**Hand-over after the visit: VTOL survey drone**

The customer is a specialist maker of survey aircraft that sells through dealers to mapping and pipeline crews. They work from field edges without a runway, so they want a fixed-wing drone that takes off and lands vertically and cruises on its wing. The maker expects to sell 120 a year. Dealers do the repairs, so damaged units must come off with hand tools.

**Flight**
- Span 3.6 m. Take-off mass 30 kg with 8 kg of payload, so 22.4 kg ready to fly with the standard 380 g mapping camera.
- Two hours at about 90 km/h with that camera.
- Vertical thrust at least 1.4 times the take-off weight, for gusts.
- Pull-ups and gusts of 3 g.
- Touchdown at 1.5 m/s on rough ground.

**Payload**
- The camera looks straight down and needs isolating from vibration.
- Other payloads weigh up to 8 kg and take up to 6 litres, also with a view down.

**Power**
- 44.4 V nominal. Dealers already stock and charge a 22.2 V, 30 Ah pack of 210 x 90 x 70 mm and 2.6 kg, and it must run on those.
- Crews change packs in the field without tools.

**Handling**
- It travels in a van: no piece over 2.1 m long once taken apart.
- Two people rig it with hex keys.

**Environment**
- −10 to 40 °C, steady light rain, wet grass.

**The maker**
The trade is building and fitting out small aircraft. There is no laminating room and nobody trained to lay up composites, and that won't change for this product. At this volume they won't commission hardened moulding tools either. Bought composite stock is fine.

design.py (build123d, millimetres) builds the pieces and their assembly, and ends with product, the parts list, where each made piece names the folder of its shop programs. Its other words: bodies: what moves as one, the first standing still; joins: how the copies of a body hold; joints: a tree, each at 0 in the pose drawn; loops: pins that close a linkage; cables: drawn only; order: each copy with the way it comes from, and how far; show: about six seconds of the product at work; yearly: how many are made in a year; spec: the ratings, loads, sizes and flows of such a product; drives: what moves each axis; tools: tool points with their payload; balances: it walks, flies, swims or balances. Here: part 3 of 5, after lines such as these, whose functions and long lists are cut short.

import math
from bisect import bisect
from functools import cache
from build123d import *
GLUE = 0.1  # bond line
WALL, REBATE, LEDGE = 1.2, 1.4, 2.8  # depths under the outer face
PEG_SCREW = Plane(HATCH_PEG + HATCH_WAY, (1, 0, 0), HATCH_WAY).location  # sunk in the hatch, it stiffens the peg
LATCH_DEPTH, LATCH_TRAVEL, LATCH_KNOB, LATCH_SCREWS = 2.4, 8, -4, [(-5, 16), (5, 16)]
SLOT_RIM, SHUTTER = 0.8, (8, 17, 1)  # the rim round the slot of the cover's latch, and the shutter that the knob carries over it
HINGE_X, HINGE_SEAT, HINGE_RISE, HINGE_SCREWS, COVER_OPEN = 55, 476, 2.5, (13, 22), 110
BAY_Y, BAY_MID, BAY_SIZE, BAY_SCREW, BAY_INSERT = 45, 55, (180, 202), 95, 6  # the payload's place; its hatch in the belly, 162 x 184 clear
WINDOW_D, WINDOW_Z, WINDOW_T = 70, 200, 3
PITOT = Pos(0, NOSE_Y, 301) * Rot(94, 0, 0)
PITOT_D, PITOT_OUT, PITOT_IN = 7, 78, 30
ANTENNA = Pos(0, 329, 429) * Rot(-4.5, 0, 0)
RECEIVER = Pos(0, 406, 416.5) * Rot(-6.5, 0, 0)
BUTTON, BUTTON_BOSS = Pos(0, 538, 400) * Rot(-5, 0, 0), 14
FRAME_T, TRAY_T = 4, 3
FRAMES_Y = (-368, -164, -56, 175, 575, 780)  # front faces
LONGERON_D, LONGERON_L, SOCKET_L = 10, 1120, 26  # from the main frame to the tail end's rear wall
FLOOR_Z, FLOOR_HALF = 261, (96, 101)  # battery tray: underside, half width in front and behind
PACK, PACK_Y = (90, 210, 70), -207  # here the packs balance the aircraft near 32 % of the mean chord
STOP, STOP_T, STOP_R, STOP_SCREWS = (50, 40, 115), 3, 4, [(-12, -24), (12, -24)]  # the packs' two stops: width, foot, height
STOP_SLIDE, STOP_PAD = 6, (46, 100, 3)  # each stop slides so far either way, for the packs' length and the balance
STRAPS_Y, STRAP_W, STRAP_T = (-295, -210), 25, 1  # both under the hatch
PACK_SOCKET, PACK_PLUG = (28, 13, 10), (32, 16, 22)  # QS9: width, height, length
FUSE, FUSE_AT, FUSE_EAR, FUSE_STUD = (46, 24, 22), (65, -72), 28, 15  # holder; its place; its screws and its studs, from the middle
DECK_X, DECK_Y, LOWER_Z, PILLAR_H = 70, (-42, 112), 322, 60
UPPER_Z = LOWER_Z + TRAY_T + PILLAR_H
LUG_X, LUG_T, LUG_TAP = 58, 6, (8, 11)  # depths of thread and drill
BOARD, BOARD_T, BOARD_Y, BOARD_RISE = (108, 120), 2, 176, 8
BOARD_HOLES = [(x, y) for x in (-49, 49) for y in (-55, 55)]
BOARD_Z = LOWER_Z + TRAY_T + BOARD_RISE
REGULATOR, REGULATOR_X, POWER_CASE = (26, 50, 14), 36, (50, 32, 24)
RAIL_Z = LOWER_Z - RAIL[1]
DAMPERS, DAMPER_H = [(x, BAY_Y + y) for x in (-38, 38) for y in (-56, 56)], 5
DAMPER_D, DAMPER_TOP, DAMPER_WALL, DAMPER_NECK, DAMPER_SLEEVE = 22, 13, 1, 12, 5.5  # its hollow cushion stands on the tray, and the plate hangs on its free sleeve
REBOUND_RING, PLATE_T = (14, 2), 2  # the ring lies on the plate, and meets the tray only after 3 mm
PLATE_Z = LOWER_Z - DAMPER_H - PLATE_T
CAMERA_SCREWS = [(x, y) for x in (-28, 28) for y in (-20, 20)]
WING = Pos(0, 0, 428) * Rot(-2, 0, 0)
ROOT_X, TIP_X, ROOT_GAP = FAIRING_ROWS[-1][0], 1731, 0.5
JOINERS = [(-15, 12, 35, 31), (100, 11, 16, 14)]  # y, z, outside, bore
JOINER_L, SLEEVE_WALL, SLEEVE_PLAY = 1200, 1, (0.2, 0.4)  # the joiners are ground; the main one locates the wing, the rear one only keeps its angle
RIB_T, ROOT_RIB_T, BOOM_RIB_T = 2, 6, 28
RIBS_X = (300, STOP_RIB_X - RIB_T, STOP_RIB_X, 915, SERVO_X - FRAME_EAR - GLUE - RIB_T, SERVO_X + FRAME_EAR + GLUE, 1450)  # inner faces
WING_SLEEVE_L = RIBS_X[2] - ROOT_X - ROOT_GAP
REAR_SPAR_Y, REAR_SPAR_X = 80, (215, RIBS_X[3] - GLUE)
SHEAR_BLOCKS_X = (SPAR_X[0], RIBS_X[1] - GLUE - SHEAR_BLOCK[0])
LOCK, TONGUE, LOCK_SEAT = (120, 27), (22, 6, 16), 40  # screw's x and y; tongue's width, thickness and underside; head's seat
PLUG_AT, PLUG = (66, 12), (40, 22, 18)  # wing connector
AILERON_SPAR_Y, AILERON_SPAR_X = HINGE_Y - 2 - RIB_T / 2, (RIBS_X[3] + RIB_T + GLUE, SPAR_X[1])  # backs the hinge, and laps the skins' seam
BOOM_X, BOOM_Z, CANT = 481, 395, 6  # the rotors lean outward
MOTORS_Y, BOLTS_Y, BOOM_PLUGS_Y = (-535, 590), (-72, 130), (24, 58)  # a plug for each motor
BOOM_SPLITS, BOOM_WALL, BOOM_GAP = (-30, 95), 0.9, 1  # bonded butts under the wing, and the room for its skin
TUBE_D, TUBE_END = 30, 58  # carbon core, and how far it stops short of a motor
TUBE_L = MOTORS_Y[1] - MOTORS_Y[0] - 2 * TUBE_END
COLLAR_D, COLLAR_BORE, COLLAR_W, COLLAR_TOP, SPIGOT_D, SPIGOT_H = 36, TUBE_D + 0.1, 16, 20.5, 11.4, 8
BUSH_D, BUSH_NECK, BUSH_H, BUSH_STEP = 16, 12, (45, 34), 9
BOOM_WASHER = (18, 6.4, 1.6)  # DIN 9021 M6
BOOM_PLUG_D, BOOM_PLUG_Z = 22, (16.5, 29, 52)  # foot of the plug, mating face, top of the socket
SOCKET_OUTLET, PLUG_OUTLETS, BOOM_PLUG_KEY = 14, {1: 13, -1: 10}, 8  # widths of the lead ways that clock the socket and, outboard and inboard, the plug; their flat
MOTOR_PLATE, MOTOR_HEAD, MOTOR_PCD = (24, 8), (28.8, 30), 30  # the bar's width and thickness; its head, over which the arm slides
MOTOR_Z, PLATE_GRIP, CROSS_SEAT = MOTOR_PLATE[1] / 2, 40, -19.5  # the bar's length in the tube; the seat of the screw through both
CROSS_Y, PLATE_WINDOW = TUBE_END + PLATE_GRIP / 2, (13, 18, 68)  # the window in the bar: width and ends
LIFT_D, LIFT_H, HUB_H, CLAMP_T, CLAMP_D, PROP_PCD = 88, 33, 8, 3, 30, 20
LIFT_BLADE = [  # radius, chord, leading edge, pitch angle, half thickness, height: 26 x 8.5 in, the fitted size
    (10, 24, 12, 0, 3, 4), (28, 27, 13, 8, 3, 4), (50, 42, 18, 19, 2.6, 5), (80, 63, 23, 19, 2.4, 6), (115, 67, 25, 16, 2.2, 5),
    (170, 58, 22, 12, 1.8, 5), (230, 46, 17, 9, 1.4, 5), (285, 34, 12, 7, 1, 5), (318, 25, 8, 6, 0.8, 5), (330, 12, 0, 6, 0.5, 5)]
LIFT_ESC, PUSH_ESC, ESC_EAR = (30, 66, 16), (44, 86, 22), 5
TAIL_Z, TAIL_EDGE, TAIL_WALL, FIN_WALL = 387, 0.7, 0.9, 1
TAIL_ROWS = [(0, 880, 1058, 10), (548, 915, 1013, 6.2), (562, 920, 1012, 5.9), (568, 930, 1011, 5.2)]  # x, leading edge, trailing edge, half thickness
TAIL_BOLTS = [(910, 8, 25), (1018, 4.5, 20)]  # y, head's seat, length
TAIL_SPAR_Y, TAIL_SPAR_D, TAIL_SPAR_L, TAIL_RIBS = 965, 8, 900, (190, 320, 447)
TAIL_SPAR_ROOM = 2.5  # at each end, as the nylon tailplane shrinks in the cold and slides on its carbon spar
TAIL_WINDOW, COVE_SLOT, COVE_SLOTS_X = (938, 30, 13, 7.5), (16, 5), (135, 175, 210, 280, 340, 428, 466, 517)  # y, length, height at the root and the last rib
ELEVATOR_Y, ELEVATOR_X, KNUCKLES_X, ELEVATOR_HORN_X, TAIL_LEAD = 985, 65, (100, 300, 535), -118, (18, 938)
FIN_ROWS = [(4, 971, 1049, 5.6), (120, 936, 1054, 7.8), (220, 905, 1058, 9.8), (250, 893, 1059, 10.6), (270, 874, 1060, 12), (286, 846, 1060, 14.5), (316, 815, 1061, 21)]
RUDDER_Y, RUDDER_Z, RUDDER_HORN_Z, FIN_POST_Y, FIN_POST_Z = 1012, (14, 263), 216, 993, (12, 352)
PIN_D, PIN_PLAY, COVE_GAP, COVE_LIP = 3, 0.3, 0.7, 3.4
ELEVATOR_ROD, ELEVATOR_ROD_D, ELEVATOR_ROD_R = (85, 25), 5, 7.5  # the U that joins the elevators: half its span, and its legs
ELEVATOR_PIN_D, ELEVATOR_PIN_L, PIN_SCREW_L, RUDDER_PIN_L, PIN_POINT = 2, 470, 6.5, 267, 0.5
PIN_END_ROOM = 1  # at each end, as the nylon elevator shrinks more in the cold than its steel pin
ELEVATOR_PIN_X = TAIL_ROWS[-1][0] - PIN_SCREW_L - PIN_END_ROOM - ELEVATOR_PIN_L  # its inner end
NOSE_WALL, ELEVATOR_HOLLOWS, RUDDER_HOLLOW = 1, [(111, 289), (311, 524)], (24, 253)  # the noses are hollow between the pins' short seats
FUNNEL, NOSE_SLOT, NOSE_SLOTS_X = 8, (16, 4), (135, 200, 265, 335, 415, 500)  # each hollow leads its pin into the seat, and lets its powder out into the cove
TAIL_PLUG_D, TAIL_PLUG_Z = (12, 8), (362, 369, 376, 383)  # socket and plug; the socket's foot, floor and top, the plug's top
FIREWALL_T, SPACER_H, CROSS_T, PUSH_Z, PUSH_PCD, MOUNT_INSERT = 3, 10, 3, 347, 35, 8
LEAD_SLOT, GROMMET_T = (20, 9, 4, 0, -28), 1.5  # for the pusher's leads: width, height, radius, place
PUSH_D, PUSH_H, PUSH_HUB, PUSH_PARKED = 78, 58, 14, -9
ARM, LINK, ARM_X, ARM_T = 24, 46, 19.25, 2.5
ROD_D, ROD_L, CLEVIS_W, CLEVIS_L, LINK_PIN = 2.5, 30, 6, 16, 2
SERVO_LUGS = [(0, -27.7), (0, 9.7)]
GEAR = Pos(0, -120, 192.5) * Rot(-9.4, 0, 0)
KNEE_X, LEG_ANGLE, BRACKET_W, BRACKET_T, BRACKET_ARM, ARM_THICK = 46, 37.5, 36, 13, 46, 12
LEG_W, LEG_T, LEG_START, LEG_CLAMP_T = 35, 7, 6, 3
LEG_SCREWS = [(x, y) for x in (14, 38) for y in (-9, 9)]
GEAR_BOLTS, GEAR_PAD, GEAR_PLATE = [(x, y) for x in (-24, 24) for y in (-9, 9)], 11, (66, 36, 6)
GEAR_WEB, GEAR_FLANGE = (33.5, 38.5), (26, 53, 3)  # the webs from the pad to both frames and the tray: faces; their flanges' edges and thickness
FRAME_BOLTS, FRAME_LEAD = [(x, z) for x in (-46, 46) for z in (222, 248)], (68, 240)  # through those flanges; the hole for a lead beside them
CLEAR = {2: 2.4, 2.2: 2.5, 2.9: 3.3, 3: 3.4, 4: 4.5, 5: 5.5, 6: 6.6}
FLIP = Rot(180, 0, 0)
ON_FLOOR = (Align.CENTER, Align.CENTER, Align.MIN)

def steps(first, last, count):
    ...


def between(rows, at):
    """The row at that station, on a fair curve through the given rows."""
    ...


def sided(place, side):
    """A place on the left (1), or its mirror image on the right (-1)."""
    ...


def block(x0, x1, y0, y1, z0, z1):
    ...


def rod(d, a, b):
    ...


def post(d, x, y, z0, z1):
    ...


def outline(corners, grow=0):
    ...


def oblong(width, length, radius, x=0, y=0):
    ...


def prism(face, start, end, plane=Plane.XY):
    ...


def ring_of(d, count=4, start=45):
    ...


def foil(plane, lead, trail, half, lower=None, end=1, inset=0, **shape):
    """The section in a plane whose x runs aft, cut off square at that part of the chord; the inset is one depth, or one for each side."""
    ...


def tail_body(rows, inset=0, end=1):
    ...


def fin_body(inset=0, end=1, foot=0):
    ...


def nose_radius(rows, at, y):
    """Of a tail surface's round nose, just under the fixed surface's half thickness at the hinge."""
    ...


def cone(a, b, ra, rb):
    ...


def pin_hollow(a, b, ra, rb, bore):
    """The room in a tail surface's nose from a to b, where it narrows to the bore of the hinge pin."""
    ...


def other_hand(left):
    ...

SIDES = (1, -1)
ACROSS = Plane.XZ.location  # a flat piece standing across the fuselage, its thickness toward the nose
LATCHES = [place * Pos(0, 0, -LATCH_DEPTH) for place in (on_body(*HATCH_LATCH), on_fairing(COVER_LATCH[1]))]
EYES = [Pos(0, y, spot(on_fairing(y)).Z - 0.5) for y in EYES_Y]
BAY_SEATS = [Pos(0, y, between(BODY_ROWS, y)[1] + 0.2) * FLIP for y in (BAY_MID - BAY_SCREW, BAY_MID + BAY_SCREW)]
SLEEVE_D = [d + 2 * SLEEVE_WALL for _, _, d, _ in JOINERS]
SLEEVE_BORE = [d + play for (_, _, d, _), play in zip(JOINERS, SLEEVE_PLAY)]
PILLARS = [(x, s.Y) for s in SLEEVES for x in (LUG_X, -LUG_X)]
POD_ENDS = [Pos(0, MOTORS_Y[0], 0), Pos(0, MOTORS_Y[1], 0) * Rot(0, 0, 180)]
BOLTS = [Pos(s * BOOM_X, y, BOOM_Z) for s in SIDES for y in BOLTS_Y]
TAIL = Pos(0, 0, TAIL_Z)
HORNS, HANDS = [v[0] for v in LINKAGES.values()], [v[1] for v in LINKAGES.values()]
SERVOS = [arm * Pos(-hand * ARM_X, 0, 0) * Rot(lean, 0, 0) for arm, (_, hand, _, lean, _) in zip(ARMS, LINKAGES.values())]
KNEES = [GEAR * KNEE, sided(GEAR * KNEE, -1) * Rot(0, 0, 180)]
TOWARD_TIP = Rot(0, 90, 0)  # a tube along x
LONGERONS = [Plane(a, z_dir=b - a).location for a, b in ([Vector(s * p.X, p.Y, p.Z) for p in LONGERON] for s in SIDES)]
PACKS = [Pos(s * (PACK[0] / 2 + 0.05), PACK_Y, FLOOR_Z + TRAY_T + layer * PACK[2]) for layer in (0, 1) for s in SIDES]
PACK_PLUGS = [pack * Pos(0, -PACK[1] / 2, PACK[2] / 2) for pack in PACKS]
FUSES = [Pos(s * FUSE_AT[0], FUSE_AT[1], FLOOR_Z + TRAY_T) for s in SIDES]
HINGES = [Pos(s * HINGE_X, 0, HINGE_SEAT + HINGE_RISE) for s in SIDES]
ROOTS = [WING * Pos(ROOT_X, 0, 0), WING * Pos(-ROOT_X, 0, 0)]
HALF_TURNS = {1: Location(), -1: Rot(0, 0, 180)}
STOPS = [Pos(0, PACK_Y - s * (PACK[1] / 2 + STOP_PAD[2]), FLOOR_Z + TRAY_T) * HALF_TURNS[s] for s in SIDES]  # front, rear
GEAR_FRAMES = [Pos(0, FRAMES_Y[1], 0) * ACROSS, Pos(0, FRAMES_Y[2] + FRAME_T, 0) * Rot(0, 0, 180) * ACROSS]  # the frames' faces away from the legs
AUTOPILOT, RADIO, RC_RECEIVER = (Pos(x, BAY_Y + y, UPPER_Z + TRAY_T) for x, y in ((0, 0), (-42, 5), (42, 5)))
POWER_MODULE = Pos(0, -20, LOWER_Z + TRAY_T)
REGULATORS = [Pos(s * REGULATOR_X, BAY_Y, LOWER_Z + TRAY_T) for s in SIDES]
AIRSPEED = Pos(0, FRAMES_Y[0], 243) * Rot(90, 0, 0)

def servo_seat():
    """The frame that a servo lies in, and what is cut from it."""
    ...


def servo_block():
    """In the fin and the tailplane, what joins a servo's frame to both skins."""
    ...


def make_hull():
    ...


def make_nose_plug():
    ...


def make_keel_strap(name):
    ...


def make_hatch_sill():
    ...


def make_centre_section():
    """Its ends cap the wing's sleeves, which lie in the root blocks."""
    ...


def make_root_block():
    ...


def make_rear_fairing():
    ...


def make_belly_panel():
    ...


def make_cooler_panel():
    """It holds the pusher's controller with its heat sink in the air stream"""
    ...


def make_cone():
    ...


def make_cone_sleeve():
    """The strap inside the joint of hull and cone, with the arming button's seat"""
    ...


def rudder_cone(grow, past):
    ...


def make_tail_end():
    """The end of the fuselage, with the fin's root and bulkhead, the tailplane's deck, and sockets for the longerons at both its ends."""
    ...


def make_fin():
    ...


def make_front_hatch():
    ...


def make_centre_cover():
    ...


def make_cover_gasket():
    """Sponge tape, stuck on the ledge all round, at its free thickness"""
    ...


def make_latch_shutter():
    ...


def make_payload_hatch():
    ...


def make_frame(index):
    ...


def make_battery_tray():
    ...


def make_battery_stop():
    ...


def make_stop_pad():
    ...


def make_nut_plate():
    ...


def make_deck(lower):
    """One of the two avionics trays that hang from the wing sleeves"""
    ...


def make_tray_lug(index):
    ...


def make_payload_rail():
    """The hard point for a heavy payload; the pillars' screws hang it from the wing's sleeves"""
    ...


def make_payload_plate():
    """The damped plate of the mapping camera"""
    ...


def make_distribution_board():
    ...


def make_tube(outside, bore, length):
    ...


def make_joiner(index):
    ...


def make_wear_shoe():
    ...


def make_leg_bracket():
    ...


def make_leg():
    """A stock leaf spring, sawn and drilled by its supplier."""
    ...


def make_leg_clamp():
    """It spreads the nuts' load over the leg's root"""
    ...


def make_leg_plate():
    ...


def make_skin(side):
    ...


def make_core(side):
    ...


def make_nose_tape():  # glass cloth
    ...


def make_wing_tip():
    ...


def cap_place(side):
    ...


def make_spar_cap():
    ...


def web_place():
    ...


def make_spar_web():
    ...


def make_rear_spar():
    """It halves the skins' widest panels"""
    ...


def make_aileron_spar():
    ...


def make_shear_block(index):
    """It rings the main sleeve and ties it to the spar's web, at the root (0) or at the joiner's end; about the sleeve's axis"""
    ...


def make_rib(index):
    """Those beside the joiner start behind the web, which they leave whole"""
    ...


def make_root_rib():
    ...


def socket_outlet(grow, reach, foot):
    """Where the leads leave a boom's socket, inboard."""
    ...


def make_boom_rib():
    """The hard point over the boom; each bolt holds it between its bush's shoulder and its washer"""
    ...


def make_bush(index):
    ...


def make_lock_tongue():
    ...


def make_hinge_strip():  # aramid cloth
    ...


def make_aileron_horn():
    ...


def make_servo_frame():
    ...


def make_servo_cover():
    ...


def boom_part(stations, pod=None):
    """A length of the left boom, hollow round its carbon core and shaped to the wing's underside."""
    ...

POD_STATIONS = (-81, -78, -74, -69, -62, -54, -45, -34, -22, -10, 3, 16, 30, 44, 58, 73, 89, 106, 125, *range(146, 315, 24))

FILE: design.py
@cache
def make_front_arm():
    return boom_part([MOTORS_Y[0] + y for y in POD_STATIONS] + steps(-198, BOOM_SPLITS[0], 9), POD_ENDS[0])


@cache
def make_saddle():
    return boom_part(steps(*BOOM_SPLITS, 3))


@cache
def make_rear_arm():
    return boom_part(steps(BOOM_SPLITS[1], 252, 7) + [MOTORS_Y[1] - y for y in POD_STATIONS[::-1]], POD_ENDS[1])


def collar_outline(top=COLLAR_TOP):
    with BuildSketch() as sketch:
        Circle(COLLAR_D / 2)
        Rectangle(BUSH_D, top, align=(Align.CENTER, Align.MIN))
        fillet([v for v in sketch.vertices() if 1 < v.Y < top - 1], 5.5)
    return sketch.face()


def make_boom_collar():
    with BuildPart() as part:
        with BuildSketch(Plane.XZ):
            add(collar_outline())
            Circle(COLLAR_BORE / 2, mode=Mode.SUBTRACT)
        extrude(amount=COLLAR_W / 2, both=True)
        chamfer([e for e in part.edges().filter_by(GeomType.CIRCLE) if abs(e.radius - COLLAR_BORE / 2) < 0.01], 0.4)
        with Locations((0, 0, COLLAR_TOP)):
            Cylinder(SPIGOT_D / 2, SPIGOT_H, align=ON_FLOOR)
        chamfer(part.edges().sort_by(Axis.Z)[-1], 0.5)
        add(post(6, 0, 0, 0, 40), mode=Mode.SUBTRACT)
    return part.part


def make_boom_tube():
    """Bought plain, and drilled for the cross screws once its plugs are bonded in"""
    with BuildPart() as part:
        add(make_tube(TUBE_D, TUBE_D - 2, TUBE_L))
        add([rod(CLEAR[4], (0, -TUBE_D, z), (0, TUBE_D, z)) for z in (PLATE_GRIP / 2, TUBE_L - PLATE_GRIP / 2)], mode=Mode.SUBTRACT)
    return part.part


def make_tube_plug():
    """It fills the boom tube's end round the motor plate, and bears in it on three lands"""
    (width, thickness), length = MOTOR_PLATE, PLATE_GRIP + 2
    with BuildPart() as part:
        with BuildSketch(Plane.XZ):
            Circle(TUBE_D / 2 - 1 - GLUE)
        extrude(amount=-length)
        chamfer(part.edges().sort_by(Axis.Y)[-1], 0.8)
        add([block(-20, 20, y, y + 8, *sorted((s * (thickness / 2 + 1.5), s * 20))) for y in (7, PLATE_GRIP - 15) for s in SIDES], mode=Mode.SUBTRACT)
        add(block(-width / 2 - GLUE, width / 2 + GLUE, 0, PLATE_GRIP + GLUE, -thickness / 2 - GLUE, thickness / 2 + GLUE), mode=Mode.SUBTRACT)
        add(post(CLEAR[4], 0, PLATE_GRIP / 2, -20, 20), mode=Mode.SUBTRACT)
    return part.part


def make_motor_plate():
    """A bar with the motor on its head and its tail in the boom tube"""
    width, thickness = MOTOR_PLATE
    with BuildPart() as part:
        with BuildSketch():
            RectangleRounded(*MOTOR_HEAD, 3)
            add(outline([(-width / 2, 0, 0), (width / 2, 0, 0), (width / 2, TUBE_END + PLATE_GRIP, 2), (-width / 2, TUBE_END + PLATE_GRIP, 2)]))
            Circle(5, mode=Mode.SUBTRACT)
            with Locations(ring_of(MOTOR_PCD)):
                Circle(CLEAR[4] / 2, mode=Mode.SUBTRACT)
            with Locations((0, CROSS_Y)):
                Circle(2, mode=Mode.SUBTRACT)
            with Locations((0, sum(PLATE_WINDOW[1:]) / 2)):
                SlotOverall(PLATE_WINDOW[2] - PLATE_WINDOW[1], PLATE_WINDOW[0], rotation=90, mode=Mode.SUBTRACT)
        extrude(amount=thickness)
    return part.part


def make_prop_clamp():
    with BuildPart() as part:
        with BuildSketch():
            Circle(CLAMP_D / 2)
            Circle(2.5, mode=Mode.SUBTRACT)
            with Locations(ring_of(PROP_PCD)):
                Circle(CLEAR[3] / 2, mode=Mode.SUBTRACT)
        extrude(amount=CLAMP_T)
    return part.part


# ---------------------------------------------------------------- tailplane, elevators and rudder
def elevator_cone(x0, x1, grow):
    return cone((x0, ELEVATOR_Y, 0), (x1, ELEVATOR_Y, 0), *[nose_radius(TAIL_ROWS[:2], x, ELEVATOR_Y) + grow for x in (x0, x1)])


def knuckle(x, grow):
    """A lug of the tailplane that reaches into the elevator's nose and bears its hinge pin."""
    r = nose_radius(TAIL_ROWS[:2], x, ELEVATOR_Y) - 0.4
    x0, x1, neck = x - 4 - grow, x + 4 + grow, 0.7 * r + 9 * grow
    return rod(2 * r + 2 * grow, (x0, ELEVATOR_Y, 0), (x1, ELEVATOR_Y, 0)), block(x0, x1, ELEVATOR_Y - 11, ELEVATOR_Y, -neck, neck)


def powder_slots(size, places, y0, y1):
    """Slots that lie along the span, through what stands between two stations."""
    length, height = size
    return [prism(outline(oblong(length, height, height / 2 - 0.2, x)), -y1, -y0, Plane.XZ) for x in places]


def make_tailplane(side):
    """One half; the right one holds the elevator's servo."""
    tip = TAIL_ROWS[-1][0]
    _, servo_cuts = servo_seat()
    servo = sided(TAIL.inverse() * SERVOS[2], -1)
    frame = servo_block()
    spar_end = TAIL_SPAR_L / 2 + TAIL_SPAR_ROOM
    spar = ((-1, TAIL_SPAR_Y, 0), (spar_end, TAIL_SPAR_Y, 0))
    solid = [block(-1, 9, 800, 1100, -20, 20), elevator_cone(ELEVATOR_X - 2, tip, COVE_GAP + 1.2), block(ELEVATOR_X - 2, tip, ELEVATOR_Y - 5, 1100, -20, 20), block(0, ELEVATOR_X, ELEVATOR_Y - 4.5, ELEVATOR_Y + 4.5, -20, 20)]
    solid += [block(x, x + 1.5, 800, 1100, -20, 20) for x in TAIL_RIBS]
    solid += [rod(TAIL_SPAR_D + 3, (TAIL_RIBS[-1] - 6, TAIL_SPAR_Y, 0), (spar_end + 2.5, TAIL_SPAR_Y, 0)),
              block(0, ELEVATOR_X, ELEVATOR_Y, 1100, -20, 20) - block(9, ELEVATOR_X - 2, ELEVATOR_Y + 4.5, 1039, -20, 20)]
    solid += [block(x - 6, x + 6, ELEVATOR_Y - 13, ELEVATOR_Y, -20, 20) for x in KNUCKLES_X]
    groove = (ELEVATOR_ROD_D + PIN_PLAY) / 2  # the elevator rod goes in from below
    window_y, window_l, *heights = TAIL_WINDOW
    window = Solid.make_loft([(Plane.YZ.offset(x) * outline(oblong(window_l, h, 3.5, window_y))).outer_wire() for x, h in zip((-1, TAIL_RIBS[-1] + 3), heights)])
    with BuildPart() as part:
        add(tail_body(TAIL_ROWS))
        add(tail_body(TAIL_ROWS[:2], TAIL_WALL, 0.9) - (solid + [servo * frame] * (side < 0)), mode=Mode.SUBTRACT)
        add(window - [servo * frame] * (side < 0), mode=Mode.SUBTRACT)
        add([*powder_slots(COVE_SLOT, COVE_SLOTS_X, ELEVATOR_Y - 12, ELEVATOR_Y), rod(TAIL_SPAR_D - 2, spar[0], (spar_end + 4.5, TAIL_SPAR_Y, 0))], mode=Mode.SUBTRACT)
        add([elevator_cone(ELEVATOR_X, tip + 1, COVE_GAP), block(ELEVATOR_X, tip + 1, ELEVATOR_Y - COVE_LIP, 1100, -20, 20)], mode=Mode.SUBTRACT)
        add([piece for x in KNUCKLES_X for piece in knuckle(x, 0)])
        add([rod(TAIL_SPAR_D + 2 * GLUE, *spar), rod(ELEVATOR_PIN_D + PIN_PLAY, (ELEVATOR_X, ELEVATOR_Y, 0), (tip, ELEVATOR_Y, 0))], mode=Mode.SUBTRACT)
        add(block(-1, ELEVATOR_X + 1, ELEVATOR_Y - groove, ELEVATOR_Y + groove, -20, groove), mode=Mode.SUBTRACT)
        add([post(d, 0, y, z, 20) for y, seat, _ in TAIL_BOLTS for d, z in ((CLEAR[5], -20), (10.5, seat))], mode=Mode.SUBTRACT)
        add([post(10, *TAIL_LEAD, -20, 0), post(8, TAIL_LEAD[0], 1005, -20, 0)], mode=Mode.SUBTRACT)  # lead and drain holes
        if side < 0:
            add([servo * cut for cut in servo_cuts], mode=Mode.SUBTRACT)
            mirror(about=Plane.YZ, mode=Mode.REPLACE)
    return part.part


HORN_TAB = (9, 23, 2)  # from the hinge line, and how far it reaches past the surface's middle


def horn_seat():
    y0, y1, reach = HORN_TAB
    return block(-4, 4, 0, y1 + 3, -20, 20), block(-ARM_T / 2 - GLUE, ARM_T / 2 + GLUE, y0 - GLUE, y1 + GLUE, -20, reach)

def make_elevator(side):
    x0, tip = ELEVATOR_X + COVE_GAP, TAIL_ROWS[-1][0]
    boss, slot = (Pos(-ELEVATOR_HORN_X, ELEVATOR_Y, 0) * s for s in horn_seat())
    room = tail_body(TAIL_ROWS[:2], 0.9, 0.9) & block(0, ELEVATOR_HOLLOWS[-1][1] - FUNNEL, ELEVATOR_Y + 2.2, 1100, -20, 20)
    (leg_x, leg), socket = ELEVATOR_ROD, ELEVATOR_ROD_D / 2 + GLUE
    solid = [block(x - 7, inner + FUNNEL - 1, 900, ELEVATOR_Y + 9, -20, 20) for x, (inner, _) in zip(KNUCKLES_X, ELEVATOR_HOLLOWS)] + [block(0, KNUCKLES_X[0], 900, ELEVATOR_Y + 11, -20, 20)]
    solid.append(block(leg_x - 5, leg_x + 5, 900, ELEVATOR_Y + leg + 3, -20, 20))
    with BuildPart() as part:
        add(tail_body(TAIL_ROWS))
        add(block(x0, tip + 1, ELEVATOR_Y, 1100, -20, 20), mode=Mode.INTERSECT)
        add(room - (solid + [boss] * (side < 0)), mode=Mode.SUBTRACT)
        add(elevator_cone(x0, tip, 0) & block(x0, tip, 900, ELEVATOR_Y + 2, -20, 20))
        for inner, outer in ELEVATOR_HOLLOWS:
            radii = [nose_radius(TAIL_ROWS[:2], x, ELEVATOR_Y) - NOSE_WALL for x in (outer, inner + FUNNEL)]
            add(pin_hollow((outer, ELEVATOR_Y, 0), (inner, ELEVATOR_Y, 0), *radii, ELEVATOR_PIN_D), mode=Mode.SUBTRACT)
        add(powder_slots(NOSE_SLOT, NOSE_SLOTS_X, ELEVATOR_Y - 10, ELEVATOR_Y + 5), mode=Mode.SUBTRACT)
        add([piece for x in KNUCKLES_X for piece in knuckle(x, COVE_GAP)], mode=Mode.SUBTRACT)
        add(rod(ELEVATOR_PIN_D + PIN_PLAY, (ELEVATOR_PIN_X - PIN_END_ROOM, ELEVATOR_Y, 0), (tip + 1, ELEVATOR_Y, 0)), mode=Mode.SUBTRACT)  # the pin is dry, behind a screw
        add(block(0, leg_x + socket + GLUE, 900, ELEVATOR_Y + ELEVATOR_ROD_R + 1, -socket - GLUE, socket + GLUE), mode=Mode.SUBTRACT)
        add(rod(2 * socket, (leg_x, ELEVATOR_Y, 0), (leg_x, ELEVATOR_Y + leg + 1, 0)), mode=Mode.SUBTRACT)  # for the rod's leg
        if side < 0:
            add(slot, mode=Mode.SUBTRACT)
            mirror(about=Plane.YZ, mode=Mode.REPLACE)
    return part.part


def make_rudder():
    z0, z1 = RUDDER_Z
    boss, slot = (HORNS[3] * s for s in horn_seat())
    funnel = block(-20, 20, RUDDER_Y, RUDDER_Y + 6, RUDDER_HOLLOW[1] - FUNNEL + 2, z1)
    taper = nose_radius(FIN_ROWS, z1, RUDDER_Y) - nose_radius(FIN_ROWS, z0, RUDDER_Y)
    with BuildPart() as part:
        add(fin_body())
        add(block(-20, 20, RUDDER_Y, 1100, z0, z1), mode=Mode.INTERSECT)
        add((fin_body(0.9, 0.92) & block(-20, 20, RUDDER_Y + 3, 1100, z0 - 1, z1 - 2)) - [boss, funnel], mode=Mode.SUBTRACT)
        add(rudder_cone(0, 0) & block(-20, 20, 900, RUDDER_Y + 2, z0, z1))
        radii = [nose_radius(FIN_ROWS, z0, RUDDER_Y) + (z - z0) / (z1 - z0) * taper - NOSE_WALL for z in (RUDDER_HOLLOW[0], RUDDER_HOLLOW[1] - FUNNEL)]
        add(pin_hollow(*[(0, RUDDER_Y, z) for z in RUDDER_HOLLOW], *radii, PIN_D), mode=Mode.SUBTRACT)
        add([post(PIN_D + PIN_PLAY, 0, RUDDER_Y, 0, 300), slot], mode=Mode.SUBTRACT)
    return part.part


def make_elevator_rod():
    """A U on the hinge line, whose legs drive both elevators"""
    x, leg = ELEVATOR_ROD
    with BuildPart() as part:
        with BuildLine() as path:
            FilletPolyline((-x, leg), (-x, 0), (x, 0), (x, leg), radius=ELEVATOR_ROD_R)
        with BuildSketch(Plane((-x, leg, 0), z_dir=(0, -1, 0))):
            Circle(ELEVATOR_ROD_D / 2)
        sweep(path=path.wire())
    return part.part


def make_hinge_pin(d, length):
    with BuildPart() as part:
        Cylinder(d / 2, length, align=ON_FLOOR)
        chamfer(part.edges().filter_by(GeomType.CIRCLE), PIN_POINT)
    return part.part


def make_elevator_pin():
    return make_hinge_pin(ELEVATOR_PIN_D, ELEVATOR_PIN_L)


def make_rudder_pin():
    return make_hinge_pin(PIN_D, RUDDER_PIN_L)


def make_tail_horn():
    y0, y1, reach = HORN_TAB
    with BuildPart() as part:
        with BuildSketch():
            Polygon((2.5, -ARM - 2.4), (y1, -8), (y1, reach), (y0, reach), (y0, -10), (-2.5, -ARM + 2.4), align=None)
            with Locations((0, -ARM)):
                Circle(3.5)
                Circle(LINK_PIN / 2 + 0.025, mode=Mode.SUBTRACT)
        extrude(amount=ARM_T / 2, both=True)
    return part.part


# ---------------------------------------------------------------- bought units
def make_screw(d, length, head_d, head_h, drive):
    """A button or pan head with its socket; the shank points down from the face under the head."""
    with BuildPart() as part:
        with BuildSketch(Plane.XZ):
            with BuildLine():
                rim, crown = (head_d / 2, 0.15 * head_h), (0.62 * drive, head_h)
                Polyline(crown, (0, head_h), (0, -length), (0.38 * d, -length), (d / 2, 0.12 * d - length), (d / 2, 0), (head_d / 2, 0), rim)
                SagittaArc(crown, rim, 0.12 * head_h)
            make_face()
        revolve(axis=Axis.Z)
        with BuildSketch(Plane.XY.offset(head_h)):
            RegularPolygon(drive / 2, 6, major_radius=False)
        extrude(amount=-0.6 * head_h, mode=Mode.SUBTRACT)
    return part.part


@cache
def make_button(d, length):  # ISO 7380
    return make_screw(d, length, *{3: (5.7, 1.65, 2), 4: (7.6, 2.2, 2.5), 5: (9.5, 2.75, 3), 6: (10.5, 3.3, 4)}[d])


@cache
def make_pan(d, length):
    return make_screw(d, length, *{2: (4, 1.6, 1.5), 2.2: (4.2, 1.8, 1.5), 2.9: (5.5, 2.4, 2)}[d])


@cache
def make_nut(d, flats, height, locking=0):
    """A hexagon nut; a locking one has its nylon ring in a collar of that height."""
    with BuildPart() as part:
        with BuildSketch():
            RegularPolygon(flats / 2, 6, major_radius=False)
        extrude(amount=height)
        if locking:
            Cylinder(0.45 * flats, height + locking, align=ON_FLOOR)
        Hole(d / 2)
    return part.part


def make_thumb_screw():  # DIN 464 M4 x 12
    with BuildPart() as part:
        add([post(4, 0, 0, -12, 0), post(8, 0, 0, 0, 6), post(16, 0, 0, 6, 9.5)])
    return part.part


def make_insert(d, length):
    with BuildPart() as part:
        add(post(d + 1, 0, 0, -length, 0))
        Hole(d / 2)
    return part.part


def make_threaded_rod(d, length):
    with BuildPart() as part:
        add(post(d, 0, 0, -length, 0))
    return part.part


def make_standoff(length, stud=0):
    with BuildPart() as part:
        with BuildSketch():
            RegularPolygon(2.75, 6, major_radius=False)
        extrude(amount=length)
        if stud:
            add(post(3, 0, 0, length, length + stud))
        add(post(3, 0, 0, 0, min(length, 10)), mode=Mode.SUBTRACT)
    return part.part


def make_propeller(rows, hub_d, hub_h, bore, screws=()):
    """Two blades that turn left, seen from the side that they pull toward."""
    def section(r, chord, lead, pitch, half, z):
        plane = Plane((r, 0, z), (0, -math.cos(math.radians(pitch)), -math.sin(math.radians(pitch))), (-1, 0, 0))
        return foil(plane, -lead, chord - lead, half, camber=0.5 * (r > 30), edge=0.25)

    blade = Solid.make_loft([section(r, *between(rows, r)) for r in sorted({r[0] for r in rows} | {(a[0] + b[0]) / 2 for a, b in zip(rows, rows[1:])})])
    with BuildPart() as part:
        Cylinder(hub_d / 2, hub_h, align=ON_FLOOR)
        with PolarLocations(0, 2):
            add(blade)
        add([post(bore, 0, 0, -1, hub_h + 1), *[post(3.2, x, y, -1, hub_h + 1) for x, y in screws]], mode=Mode.SUBTRACT)
    return part.part


# Outrunners: stator diameter, teeth, the stack's underside and top, bell diameter, poles, the bearings' bore, outside, width and places
LIFT_MOTOR = (81, 36, 9, 24, LIFT_D, 42, (15, 24, 5), (3, 20))
PUSH_MOTOR = (71, 24, 14, 39, PUSH_D, 28, (10, 26, 8), (3, 33))


STATOR_BASE = 7


def make_stator(motor, pcd, start):
    d, teeth, z0, z1, _, _, (_, seat, width), places = motor
    with BuildPart() as part:
        Cylinder(30, STATOR_BASE, align=ON_FLOOR)  # base, 4 x M4
        Cylinder(seat / 2 + 3, places[1] + width, align=ON_FLOOR)
        with BuildSketch(Plane.XY.offset(z0)):
            Circle(d / 2 - 10)
            with PolarLocations(d / 2 - 6, teeth):
                Rectangle(11.9, 2)
            with PolarLocations(d / 4 + 2.5, 6):
                Circle(d / 4 - seat / 4 - 8, mode=Mode.SUBTRACT)
        extrude(amount=z1 - z0)
        Hole(seat / 2)
        add([post(4, x, y, 0, STATOR_BASE) for x, y in ring_of(pcd, start=start)], mode=Mode.SUBTRACT)
    return part.part


def make_winding(motor):
    d, teeth, z0, z1 = motor[:4]
    with BuildPart() as part:
        with Locations((0, 0, z0 - 4)):
            Cylinder(d / 2 - 7, 2, align=ON_FLOOR)  # the ring of connections
            Cylinder(d / 2 - 10, 2, align=ON_FLOOR, mode=Mode.SUBTRACT)
        with Locations((0, 0, (z0 + z1) / 2)), PolarLocations(d / 2 - 5.5, teeth):
            Box(8, 4.8, z1 - z0 + 5)
            Box(9, 2, z1 - z0, mode=Mode.SUBTRACT)
    return part.part


def make_bell(motor, height, spokes, boss_d):
    d, _, z0, z1, outside, poles, (shaft, _, _), places = motor
    rim = z1 + 6
    with BuildPart() as part:
        with BuildSketch(Plane.XZ):
            Polygon((0, 1), (shaft / 2 + 2, 1), (shaft / 2 + 2, places[0] - 0.1), (shaft / 2 - 0.02, places[0] - 0.1), (shaft / 2 - 0.02, z1 + 3),
                    (outside / 2 - 1.5, z1 + 3),
                    (outside / 2 - 1.5, z0 - 3), (outside / 2, z0 - 3), (outside / 2, rim - 1.5), (outside / 2 - 1.5, rim), (boss_d / 2, rim + 2),
                    (boss_d / 2, height), (0, height), align=None)
        revolve(axis=Axis.Z)
        with BuildSketch(Plane.XY.offset(z0)):  # magnets
            with PolarLocations(outside / 2 - 2.1, poles):
                Rectangle(2, 4.6)
        extrude(amount=z1 - z0)
        with BuildSketch(Plane.XY.offset(z1 + 2)) as windows:
            Circle(outside / 2 - 4.5)
            Circle(boss_d / 2 + 2, mode=Mode.SUBTRACT)
            with PolarLocations(outside / 4, spokes):
                Rectangle(outside / 2, 4, mode=Mode.SUBTRACT)
            fillet(windows.vertices(), 2)
        extrude(amount=12, mode=Mode.SUBTRACT)
    return part.part


def make_lift_bell():
    with BuildPart() as part:
        add(make_bell(LIFT_MOTOR, LIFT_H, 8, 30))
        add(post(10, 0, 0, LIFT_H, LIFT_H + HUB_H - 2))  # pilot, with 4 x M3 round it
        add([post(3, x, y, LIFT_H - 6, LIFT_H) for x, y in ring_of(PROP_PCD)], mode=Mode.SUBTRACT)
    return part.part


def make_pusher_bell():
    with BuildPart() as part:
        add(make_bell(PUSH_MOTOR, PUSH_H, 6, 26))
        add(post(10, 0, 0, PUSH_H, PUSH_H + 42))  # M10
    return part.part


def make_esc(size):
    w, l, h = size
    with BuildPart() as part:
        Box(w, l, h, align=ON_FLOOR)
        fillet(part.edges().filter_by(Axis.Z), 2)
        add(block(-5, 5, -l / 2 - 9, l / 2 + 9, 3, 5))
        with Locations([(0, s * (l / 2 + ESC_EAR), 5) for s in SIDES]):
            Hole(CLEAR[2.9] / 2)
        with GridLocations(4, 1, w // 4 - 1, 1):  # fins
            Box(2, l + 1, 2.5, align=ON_FLOOR, mode=Mode.SUBTRACT)
    return part.part


def make_servo_case():  # thin wing servo, 30 x 10 x 30
    with BuildPart() as part:
        add(block(-15, 15, -24, 6, -5, 5))
        chamfer(part.edges().filter_by(Axis.X), 0.8)
        add(block(-3.5, 3.5, -31, 13, -1, 1))
        with Locations(SERVO_LUGS):
            Cylinder(CLEAR[2.2] / 2, 2, mode=Mode.SUBTRACT)
        add(rod(5.1, (8, 0, 0), (15, 0, 0)), mode=Mode.SUBTRACT)
    return part.part


def make_servo_output():
    with BuildPart() as part:
        with BuildSketch(Plane.YZ):
            Circle(4)
            with Locations((0, -ARM / 2)):
                SlotCenterToCenter(ARM, 5.4, rotation=90)
            with Locations((0, -ARM)):
                Circle(LINK_PIN / 2 + 0.04, mode=Mode.SUBTRACT)
        extrude(amount=ARM_T / 2, both=True)
        add(rod(5, (8.2 - ARM_X, 0, 0), (0, 0, 0)))  # spline
    return part.part


def make_clevis():
    with BuildPart() as part:
        with BuildSketch(Plane.YZ):
            with Locations((3.5, 0)):
                SlotOverall(12, 5)
            Circle(LINK_PIN / 2 - 0.01, mode=Mode.SUBTRACT)
        extrude(amount=CLEVIS_W / 2, both=True)
        add(rod(4.6, (0, 7, 0), (0, CLEVIS_L, 0)))
        add([block(-ARM_T / 2 - 0.15, ARM_T / 2 + 0.15, -3, 7, -3, 3), rod(ROD_D, (0, 7, 0), (0, CLEVIS_L, 0))], mode=Mode.SUBTRACT)
    return part.part


def make_latch_body():
    with BuildPart() as part:
        add(block(-8, 8, -22, 22, -7, 0))
        add([rod(4.1, (0, -20, -4), (0, 23, -4)), block(-1.6, 1.6, LATCH_KNOB - LATCH_TRAVEL - 1.5, LATCH_KNOB + 1.5, -4, 0)], mode=Mode.SUBTRACT)
        add([post(2, x, y, -5, 0) for x, y in LATCH_SCREWS], mode=Mode.SUBTRACT)
    return part.part


def make_latch_bolt():
    with BuildPart() as part:
        add(rod(4, (0, -11, -4), (0, 37, -4)))
        chamfer(part.edges().sort_by(Axis.Y)[-1], 1)
        add(post(3, 0, LATCH_KNOB, -4, 11))
    return part.part


def make_hinge_leaf(moving):
    """About its pin; the leaf of the moving half lies aft."""
    s = 1 if moving else -1
    with BuildPart() as part:
        add(block(-8, 8, *sorted((s * 2.7, s * (HINGE_SCREWS[1] + 4))), -HINGE_RISE, 1 - HINGE_RISE))
        for x0, x1 in [(-3.9, 3.9)] if moving else [(-8, -4), (4, 8)]:
            add([rod(4.6, (x0, 0, 0), (x1, 0, 0)), block(x0, x1, *sorted((0, s * 3)), -HINGE_RISE + 0.1, 1 - HINGE_RISE)])
        add(rod(2.05 if moving else 2, (-8, 0, 0), (8, 0, 0)), mode=Mode.SUBTRACT if moving else Mode.ADD)
        add([post(CLEAR[2.2], 0, s * y, -3, 0) for y in HINGE_SCREWS], mode=Mode.SUBTRACT)
    return part.part


def make_case(width, length, height, radius=3):
    with BuildPart() as part:
        Box(width, length, height, align=ON_FLOOR)
        fillet(part.edges().filter_by(Axis.Z), radius)
        chamfer(part.edges().group_by(Axis.Z)[-1], radius / 3)
    return part.part


def make_autopilot():
    with BuildPart() as part:
        add(make_case(44, 94, 15))  # carrier, with its sockets on top
        with Locations((0, 0, 15)):
            add(make_case(38, 38, 16))
            with GridLocations(13, 62, 3, 2):
                Box(10, 16, 6, mode=Mode.SUBTRACT)
    return part.part


def make_battery():
    with BuildPart() as part:
        Box(*PACK, align=ON_FLOOR)
        fillet(part.edges().filter_by(Axis.Y), 3)
        with Locations((0, -PACK[1] / 2, PACK[2] / 2)):  # socket
            Box(PACK_SOCKET[0], 2 * PACK_SOCKET[2], PACK_SOCKET[1], mode=Mode.SUBTRACT)
    return part.part


def make_battery_plug():  # QS9-S
    (w, h, depth), (grip_w, grip_h, grip_l) = PACK_SOCKET, PACK_PLUG
    with BuildPart() as part:
        add(block(-w / 2 - 0.02, w / 2 + 0.02, 0, depth - 0.5, -h / 2 - 0.02, h / 2 + 0.02))
        add(block(-grip_w / 2, grip_w / 2, -grip_l, 0, -grip_h / 2, grip_h / 2))
    return part.part


def make_fuse_holder():  # MIDI, with a snap-on cover
    with BuildPart() as part:
        add(make_case(*FUSE))
        with BuildSketch():
            SlotCenterToCenter(2 * FUSE_EAR, 9)
            with GridLocations(2 * FUSE_EAR, 1, 2, 1):
                Circle(CLEAR[3] / 2, mode=Mode.SUBTRACT)
        extrude(amount=3)
    return part.part


def make_strap():
    inside = (2 * PACK[0] + 0.2, 2 * PACK[2] + TRAY_T)
    with BuildPart() as part:
        with BuildSketch(Plane.XZ):
            RectangleRounded(*[v + 2 * STRAP_T for v in inside], 1 + STRAP_T)
            RectangleRounded(*inside, 1, mode=Mode.SUBTRACT)
        extrude(amount=STRAP_W / 2, both=True)
    return part.part


def make_wing_connector(plug):
    """About the mating face; the plug's body lies toward +x."""
    w, h, l = PLUG
    with BuildPart() as part:
        add(block(*((0.2, l) if plug else (-l, 0)), -w / 2, w / 2, -h / 2, h / 2))
        with BuildSketch(Plane.YZ.offset(0.2)):
            SlotOverall(w - 6 - 0.2 * plug, h - 5 - 0.2 * plug)
        extrude(amount=-8 - 0.5 * (not plug), mode=Mode.ADD if plug else Mode.SUBTRACT)
    return part.part


def make_boom_connector(plug):
    """Two 4.5 mm contacts 11 apart and two signal pins; the leads leave both insulated shells sideways, and a flat on the inboard side keys them."""
    foot, face, top = BOOM_PLUG_Z
    nose = post(BOOM_PLUG_D - 3 - 0.2 * plug, 0, 0, face - 1, face + 8 - 0.5 * plug) - block(-20, 0.1 * plug - BOOM_PLUG_KEY, -20, 20, foot, top)
    with BuildPart() as part:
        if plug:
            add([post(BOOM_PLUG_D, 0, 0, foot, face - 0.2), nose])
            add([block(*sorted((0, s * 13)), GLUE - width / 2, width / 2 - GLUE, foot, foot + 4) for s, width in PLUG_OUTLETS.items()])
        else:
            add([post(BOOM_PLUG_D, 0, 0, face, top), socket_outlet(-GLUE, BOOM_RIB_T / 2, face + 9)])
            add(nose, mode=Mode.SUBTRACT)
    return part.part


def make_tail_connector(plug):
    (socket_d, plug_d), (foot, floor, top, head) = TAIL_PLUG_D, TAIL_PLUG_Z
    with BuildPart() as part:
        if plug:
            add(post(plug_d + 0.04, 0, 0, floor, head))
        else:
            add(post(socket_d, 0, 0, foot, top))
            add(post(plug_d, 0, 0, floor, top), mode=Mode.SUBTRACT)
    return part.part


def make_grommet():
    with BuildPart() as part:
        add([prism(outline(oblong(*LEAD_SLOT), grow), *span) for grow, span in ((GROMMET_T - 0.05, (0, FIREWALL_T)), (2 * GROMMET_T, (-GROMMET_T, 0)))])
        add(prism(outline(oblong(*LEAD_SLOT)), -2, FIREWALL_T), mode=Mode.SUBTRACT)
    return part.part


def make_damper():
    """About the tray's top: a hollow silicone ball with its neck in the tray. Its cap, which can't pass the tray's hole, is one with the sleeve."""
    neck, sleeve, foot, cap = DAMPER_NECK / 2 + 0.02, DAMPER_SLEEVE / 2, -TRAY_T - DAMPER_H, DAMPER_TOP - 1.5
    seat, bore = neck + 1.5, neck - DAMPER_WALL
    with BuildPart() as part:
        with BuildSketch(Plane.XZ):
            with BuildLine():
                Polyline((seat, cap), (seat, DAMPER_TOP), (0, DAMPER_TOP), (0, foot + 8), (1.5, foot + 8), (1.5, foot), (sleeve, foot), (sleeve, cap), (seat - 2, cap))
                ThreePointArc((seat - 2, cap), (DAMPER_D / 2 - DAMPER_WALL, (cap + 1) / 2), (seat - 2, 1))
                Polyline((seat - 2, 1), (bore, 1), (bore, -TRAY_T), (neck, -TRAY_T), (neck, 0), (seat, 0), (seat, 0.7))
                ThreePointArc((seat, 0.7), (DAMPER_D / 2, (cap + 1) / 2), (seat, cap))
            make_face()
        revolve(axis=Axis.Z)
    return part.part


def make_camera():
    with BuildPart() as part:
        with Locations((0, 0, -48)):
            add(make_case(74, 60, 48))
        add(post(54, 0, 0, -92, -48))
        add([post(44, 0, 0, -92, -89), *[post(3, x, y, -6, 0) for x, y in CAMERA_SCREWS]], mode=Mode.SUBTRACT)
    return part.part


def make_pitot():
    with BuildPart() as part:
        add(post(PITOT_D, 0, 0, -PITOT_IN, PITOT_OUT))
        chamfer(part.edges().sort_by(Axis.Z)[-1], 1.5)
        add([post(2.5, s * 1.9, 0, -PITOT_IN - 8, -PITOT_IN) for s in SIDES])
        add(post(1.5, 0, 0, 0, PITOT_OUT), mode=Mode.SUBTRACT)
    return part.part


def make_antenna_socket():  # SMA bulkhead
    with BuildPart() as part:
        add([post(8, 0, 0, -16, 0), post(13, 0, 0, 0, 13), post(6, 0, 0, 13, 20)])
    return part.part


def make_antenna():
    with BuildPart() as part:
        with BuildSketch(Plane.XZ):
            Polygon((3, 13), (6.5, 13), (6.5, 70), (5, 130), (3.2, 212), (2, 215), (0, 215), (0, 22), (3, 22), align=None)
        revolve(axis=Axis.Z)
    return part.part


def make_arming_button():
    with BuildPart() as part:
        add([post(7, 0, 0, -16, 0), post(11, 0, 0, 0, 2), post(7, 0, 0, 2, 5), post(5, 0, 0, 5, 10)])
    return part.part


if __name__ == "__main__":
    lift_propeller = make_propeller(LIFT_BLADE, 34, HUB_H, 10.1, ring_of(PROP_PCD))
    lift_stator, lift_winding, lift_bell = make_stator(LIFT_MOTOR, MOTOR_PCD, 45), make_winding(LIFT_MOTOR), make_lift_bell()
    lift_bearing, pusher_bearing = make_tube(24, 15, 5), make_tube(26, 10, 8)
    motor_plate, prop_clamp, lift_esc, collar = make_motor_plate(), make_prop_clamp(), make_esc(LIFT_ESC), make_boom_collar()
    ribs, root_rib, web, cap = [make_rib(i) for i in range(len(RIBS_X))], make_root_rib(), make_spar_web(), make_spar_cap()
    bushes, lugs = [make_bush(i) for i in (0, 1)], [make_tray_lug(i) for i in (0, 1)]
    tongue, strip, aileron_horn, tail_horn, leg = make_lock_tongue(), make_hinge_strip(), make_aileron_horn(), make_tail_horn(), make_leg()
    servo_frame, servo_cover, servo_case, servo_output, clevis = make_servo_frame(), make_servo_cover(), make_servo_case(), make_servo_output(), make_clevis()
    battery, battery_plug, strap, damper = make_battery(), make_battery_plug(), make_strap(), make_damper()
    stop, nut_plate, fuse_holder = make_battery_stop(), make_nut_plate(), make_fuse_holder()
    latch_body, latch_bolt, leaves = make_latch_body(), make_latch_bolt(), [make_hinge_leaf(moving) for moving in (False, True)]
    wing_connectors, boom_connectors = ([make(plug) for plug in (False, True)] for make in (make_wing_connector, make_boom_connector))
    pillar, standoff, spacer, jam_nut = make_standoff(PILLAR_H, 8), make_standoff(BOARD_RISE), make_tube(8, CLEAR[4], SPACER_H), make_nut(ROD_D, 5, 2)
    pushrod, link_pin, inserts = make_threaded_rod(ROD_D, ROD_L), make_tube(LINK_PIN, 0, CLEVIS_W), {3: make_insert(3, BAY_INSERT), 4: make_insert(4, 6), 5: make_insert(5, 8)}
    longeron, boom_tube = make_tube(LONGERON_D, LONGERON_D - 2, LONGERON_L), make_boom_tube()
    rear_spar, aileron_spar, shear_blocks = make_rear_spar(), make_aileron_spar(), [make_shear_block(i) for i in (0, 1)]
    tube_plug, boom_washer, elevator_pin, mount_insert = make_tube_plug(), make_tube(*BOOM_WASHER), make_elevator_pin(), make_insert(4, MOUNT_INSERT)
    stop_pad, thumb_screw, retainer, rebound_ring = make_stop_pad(), make_thumb_screw(), make_tube(7, 3.96, 0.8), make_tube(REBOUND_RING[0], DAMPER_SLEEVE - 0.04, REBOUND_RING[1])
    regulator, rail, leg_clamp = make_case(*REGULATOR), make_payload_rail(), make_leg_clamp()
    root_sleeves, wing_sleeves = ([make_tube(d, bore, length) for d, bore in zip(SLEEVE_D, SLEEVE_BORE)] for length in (2 * ROOT_X, WING_SLEEVE_L))

    def rib_places(x, thickness=RIB_T):
        return [WING * Plane.YZ.offset(at).location for at in (x, -x - thickness)]

    def frame_place(index):
        return Pos(0, FRAMES_Y[index] + FRAME_T, 0) * ACROSS

    def both_wings(place):
        """For a piece that is turned over to serve on the right."""
        return [WING * place, sided(WING * place, -1) * Rot(0, 180, 0)]

    def joiner_place(index, x):
        return WING * Pos(x, *JOINERS[index][:2]) * TOWARD_TIP

    assembly = Compound(children=[
        Location() * make_hull(),  # Left hull-1
        Location() * other_hand(make_hull()),  # Right hull-1
        Location() * make_nose_plug(),  # Nose plug-1
        Location() * make_keel_strap("Nose keel"),  # Nose keel strap-1
        Location() * make_keel_strap("Rear keel"),  # Rear keel strap-1
        Location() * make_keel_strap("Cone keel"),  # Cone keel strap-1
        Location() * make_keel_strap("Cone crown"),  # Cone crown strap-1
        Location() * make_hatch_sill(),  # Hatch sill-1
        Location() * make_centre_section(),  # Centre section-1
        Location() * make_root_block(),  # Left root block-1
        Location() * other_hand(make_root_block()),  # Right root block-1
        Location() * make_rear_fairing(),  # Rear fairing-1
        Location() * make_belly_panel(),  # Belly panel-1
        Location() * make_cooler_panel(),  # Cooler panel-1
        Location() * make_cone_sleeve(),  # Cone sleeve-1
        Location() * make_cone(),  # Left cone-1
        Location() * other_hand(make_cone()),  # Right cone-1
        Location() * make_tail_end(),  # Tail end-1
        Location() * make_fin(),  # Fin-1
        Location() * make_wear_shoe(),  # Wear shoe-1
        Pos(0, FIN_POST_Y, FIN_POST_Z[0]) * make_tube(TAIL_SPAR_D, TAIL_SPAR_D - 2, FIN_POST_Z[1] - FIN_POST_Z[0]),  # Fin post-1
        frame_place(0) * make_frame(0),  # Nose frame-1
        frame_place(1) * make_frame(1),  # Battery frame-1
        frame_place(2) * make_frame(2),  # Main frame-1
        frame_place(3) * make_frame(3),  # Rear frame-1
        frame_place(4) * make_frame(4),  # Cone frame-1
        frame_place(5) * make_frame(5),  # Tail frame-1
        *[face * Pos(x, z, 0) * make_button(4, 16) for face in GEAR_FRAMES for x, z in FRAME_BOLTS],  # Frame bolt
        *[face * Pos(x, z, -FRAME_T - GLUE - GEAR_FLANGE[2]) * FLIP * make_nut(4, 7, 3.2, 1.8) for face in GEAR_FRAMES for x, z in FRAME_BOLTS],  # Frame nut
        *[place * longeron for place in LONGERONS],  # Longeron
        joiner_place(0, -ROOT_X) * root_sleeves[0],  # Main root sleeve-1
        joiner_place(1, -ROOT_X) * root_sleeves[1],  # Rear root sleeve-1
        joiner_place(0, -JOINER_L / 2) * make_joiner(0),  # Main joiner-1
        joiner_place(1, -JOINER_L / 2) * make_joiner(1),  # Rear joiner-1
        *[root * Pos(0, *PLUG_AT) * HALF_TURNS[s] * wing_connectors[0] for root, s in zip(ROOTS, SIDES)],  # Wing socket
        *[WING * Pos(s * LOCK[0], LOCK[1], LOCK_SEAT) * make_button(5, 25) for s in SIDES],  # Wing lock screw
        *[eye * inserts[4] for eye in EYES],  # Sling insert
        *[eye * make_button(4, 6) for eye in EYES],  # Blanking screw

        Location() * make_front_hatch(),  # Front hatch-1
        PEG_SCREW * make_pan(2.2, 9.5),  # Peg screw-1
        Location() * make_centre_cover(),  # Centre cover-1
        Location() * make_cover_gasket(),  # Cover gasket-1
        *[place * latch_body for place in LATCHES],  # Latch body
        *[place * latch_bolt for place in LATCHES],  # Latch bolt
        LATCHES[1] * Pos(0, LATCH_KNOB, LATCH_DEPTH + SLOT_RIM + 0.2) * make_latch_shutter(),  # Latch shutter-1
        *[place * Pos(x, y, 1.8) * make_pan(2, 6) for place in LATCHES for x, y in LATCH_SCREWS],  # Latch screw
        *[place * leaves[0] for place in HINGES],  # Fixed hinge leaf
        *[place * leaves[1] for place in HINGES],  # Moving hinge leaf
        *[place * Pos(0, s * y, 1 - HINGE_RISE) * make_pan(2.2, 6.5) for s in (-1, 1) for place in HINGES for y in HINGE_SCREWS],  # Hinge screw
        Location() * make_payload_hatch(),  # Payload hatch-1
        Pos(0, BAY_Y, WINDOW_Z + 2) * make_tube(WINDOW_D, 0, WINDOW_T),  # Camera window-1
        *[seat * Pos(0, 0, -REBATE) * inserts[3] for seat in BAY_SEATS],  # Hatch insert
        *[seat * make_button(3, 8) for seat in BAY_SEATS],  # Payload hatch screw

        Pos(0, 0, FLOOR_Z) * make_battery_tray(),  # Battery tray-1
        *[place * battery for place in PACKS],  # Battery
        *[place * battery_plug for place in PACK_PLUGS],  # Battery plug
        *[Pos(0, y, FLOOR_Z + TRAY_T / 2 + PACK[2]) * strap for y in STRAPS_Y],  # Battery strap
        *[place * stop for place in STOPS],  # Battery stop
        *[place * Pos(0, STOP_SCREWS[0][1], -TRAY_T - LUG_T) * nut_plate for place in STOPS],  # Nut plate
        *[place * Pos(0, STOP_PAD[2], STOP[2] - STOP_PAD[1] / 2 - 4) * ACROSS * stop_pad for place in STOPS],  # Stop pad
        *[STOPS[0] * Pos(x, y, STOP_T) * thumb_screw for x, y in STOP_SCREWS],  # Thumb screw
        *[STOPS[0] * Pos(x, y, -0.8) * retainer for x, y in STOP_SCREWS],  # Screw retainer
        *[STOPS[1] * Pos(x, y, STOP_T) * make_button(4, 12) for x, y in STOP_SCREWS],  # Stop screw
        *[place * fuse_holder for place in FUSES],  # Main fuse
        *[place * Pos(s * FUSE_EAR, 0, 3) * make_button(3, 12) for place in FUSES for s in SIDES],  # Fuse screw
        *[place * Pos(s * FUSE_EAR, 0, -TRAY_T) * FLIP * make_nut(3, 5.5, 2.4, 1.6) for place in FUSES for s in SIDES],  # Fuse nut
        Pos(0, 0, LOWER_Z) * make_deck(True),  # Lower tray-1

        Pos(0, 0, UPPER_Z) * make_deck(False),  # Upper tray-1
        *[Pos(x - LUG_T / 2, y, UPPER_Z + TRAY_T) * Plane.YZ.location * lugs[0] for x, y in PILLARS[:2]],  # Main tray lug
        *[Pos(x - LUG_T / 2, y, UPPER_Z + TRAY_T) * Plane.YZ.location * lugs[1] for x, y in PILLARS[2:]],  # Rear tray lug
        *[Pos(x, y, LOWER_Z + TRAY_T) * pillar for x, y in PILLARS],  # Tray pillar
        *[Pos(s * LUG_X, 0, RAIL_Z) * rail for s in SIDES],  # Payload rail
        *[Pos(x, y, RAIL_Z) * FLIP * make_button(3, 16) for x, y in PILLARS],  # Pillar screw
        Pos(0, BOARD_Y, BOARD_Z) * make_distribution_board(),  # Distribution board-1
        *[Pos(x, BOARD_Y + y, LOWER_Z + TRAY_T) * standoff for x, y in BOARD_HOLES],  # Board standoff
        *[Pos(x, BOARD_Y + y, z) * turn * make_button(3, 6) for z, turn in ((LOWER_Z, FLIP), (BOARD_Z + BOARD_T, Location())) for x, y in BOARD_HOLES],  # Board screw
        POWER_MODULE * make_case(*POWER_CASE),  # Power module-1
        *[place * regulator for place in REGULATORS],  # Servo regulator
        AUTOPILOT * make_autopilot(),  # Autopilot-1
        RADIO * make_case(28, 52, 12),  # Telemetry radio-1
        RC_RECEIVER * make_case(24, 44, 10),  # Control receiver-1
        AIRSPEED * make_case(24, 18, 10, 2),  # Airspeed sensor-1
        PITOT * make_pitot(),  # Pitot tube-1
        RECEIVER * make_case(38, 38, 18, 5),  # Satellite receiver-1
        ANTENNA * make_antenna_socket(),  # Antenna socket-1
        ANTENNA * Pos(0, 0, -10) * FLIP * make_nut(8, 13, 4),  # Antenna nut-1
        ANTENNA * make_antenna(),  # Antenna-1
        BUTTON * make_arming_button(),  # Arming button-1
        *[Pos(x, y, LOWER_Z + TRAY_T) * damper for x, y in DAMPERS],  # Damper
        *[Pos(x, y, LOWER_Z - DAMPER_H) * rebound_ring for x, y in DAMPERS],  # Rebound ring
        *[Pos(x, y, PLATE_Z) * FLIP * make_button(3, 8) for x, y in DAMPERS],  # Damper screw
        Pos(0, BAY_Y, PLATE_Z) * make_payload_plate(),  # Payload plate-1
        Pos(0, BAY_Y, PLATE_Z) * make_camera(),  # Camera-1
        *[Pos(x, BAY_Y + y, PLATE_Z + PLATE_T) * make_button(3, 6) for x, y in CAMERA_SCREWS],  # Camera screw

        GEAR * make_leg_bracket(),  # Leg bracket-1
        GEAR * Pos(0, 0, GEAR_PAD) * make_leg_plate(),  # Leg plate-1
        *[GEAR * Pos(x, y, -BRACKET_T) * FLIP * make_button(5, 30) for x, y in GEAR_BOLTS],  # Bracket bolt
        KNEES[0] * Pos(0, 0, -ARM_THICK - LEG_T) * leg,  # Leg-1
        KNEES[1] * Pos(0, 0, -ARM_THICK) * FLIP * leg,  # Leg-2
        *[knee * Pos(0, 0, -ARM_THICK - LEG_T - LEG_CLAMP_T) * leg_clamp for knee in KNEES],  # Leg clamp
        *[knee * Pos(x, y, 0) * make_button(5, 30) for knee in KNEES for x, y in LEG_SCREWS],  # Leg screw
        *[knee * Pos(x, y, -ARM_THICK - LEG_T - LEG_CLAMP_T) * FLIP * make_nut(5, 8, 4.7, 1.5) for knee in KNEES for x, y in LEG_SCREWS],  # Leg nut

        WING * make_skin(1),  # Left upper skin-1
        WING * make_skin(-1),  # Left lower skin-1
        WING * make_wing_tip(),  # Left wing tip-1
        WING * other_hand(make_skin(1)),  # Right upper skin-1
        WING * other_hand(make_skin(-1)),  # Right lower skin-1
        WING * other_hand(make_wing_tip()),  # Right wing tip-1
        *[sided(WING * cap_place(face), s) * cap for face in (-1, 1) for s in SIDES],  # Spar cap
        WING * make_core(1),  # Left upper core-1
        WING * make_core(-1),  # Left lower core-1
        WING * make_nose_tape(),  # Left nose tape-1
        WING * other_hand(make_core(1)),  # Right upper core-1
        WING * other_hand(make_core(-1)),  # Right lower core-1
        WING * other_hand(make_nose_tape()),  # Right nose tape-1
        *[place * web for place in both_wings(web_place())],  # Spar web
        *[place * rear_spar for place in both_wings(Pos(0, REAR_SPAR_Y, 0) * ACROSS)],  # Rear spar
        *[place * aileron_spar for place in both_wings(Pos(0, AILERON_SPAR_Y, 0) * ACROSS)],  # Aileron spar
        *[place * shear_blocks[0] for place in both_wings(Pos(SHEAR_BLOCKS_X[0], *JOINERS[0][:2]))],  # Root shear block
        *[place * shear_blocks[1] for place in both_wings(Pos(SHEAR_BLOCKS_X[1], *JOINERS[0][:2]))],  # Outer shear block
        *[place * root_rib for place in rib_places(ROOT_X + ROOT_GAP, ROOT_RIB_T)],  # Root rib
        *[place * ribs[0] for place in rib_places(RIBS_X[0])],  # Inner rib
        WING * Pos(BOOM_X, 0, 0) * make_boom_rib(),  # Left boom rib-1
        WING * Pos(-BOOM_X, 0, 0) * other_hand(make_boom_rib()),  # Right boom rib-1
        *[place * ribs[1] for place in rib_places(RIBS_X[1])],  # Sleeve rib
        *[place * ribs[2] for place in rib_places(RIBS_X[2])],  # Stop rib
        *[place * ribs[3] for place in rib_places(RIBS_X[3])],  # Aileron rib
        *[place * ribs[4] for place in rib_places(RIBS_X[4])],  # Inner servo rib
        *[place * ribs[5] for place in rib_places(RIBS_X[5])],  # Outer servo rib
        *[place * ribs[6] for place in rib_places(RIBS_X[6])],  # Outer rib
        *[joiner_place(0, x) * wing_sleeves[0] for x in (ROOT_X + ROOT_GAP, -RIBS_X[2])],  # Main wing sleeve
        *[joiner_place(1, x) * wing_sleeves[1] for x in (ROOT_X + ROOT_GAP, -RIBS_X[2])],  # Rear wing sleeve
        *[WING * Pos(s * LOCK[0], LOCK[1], TONGUE[2]) * HALF_TURNS[s] * tongue for s in SIDES],  # Lock tongue
        *[root * Pos(0, *PLUG_AT) * HALF_TURNS[s] * wing_connectors[1] for root, s in zip(ROOTS, SIDES)],  # Wing plug
        *[place * Pos(0, 0, COLLAR_TOP) * bushes[0] for place in BOLTS[0::2]],  # Front bush
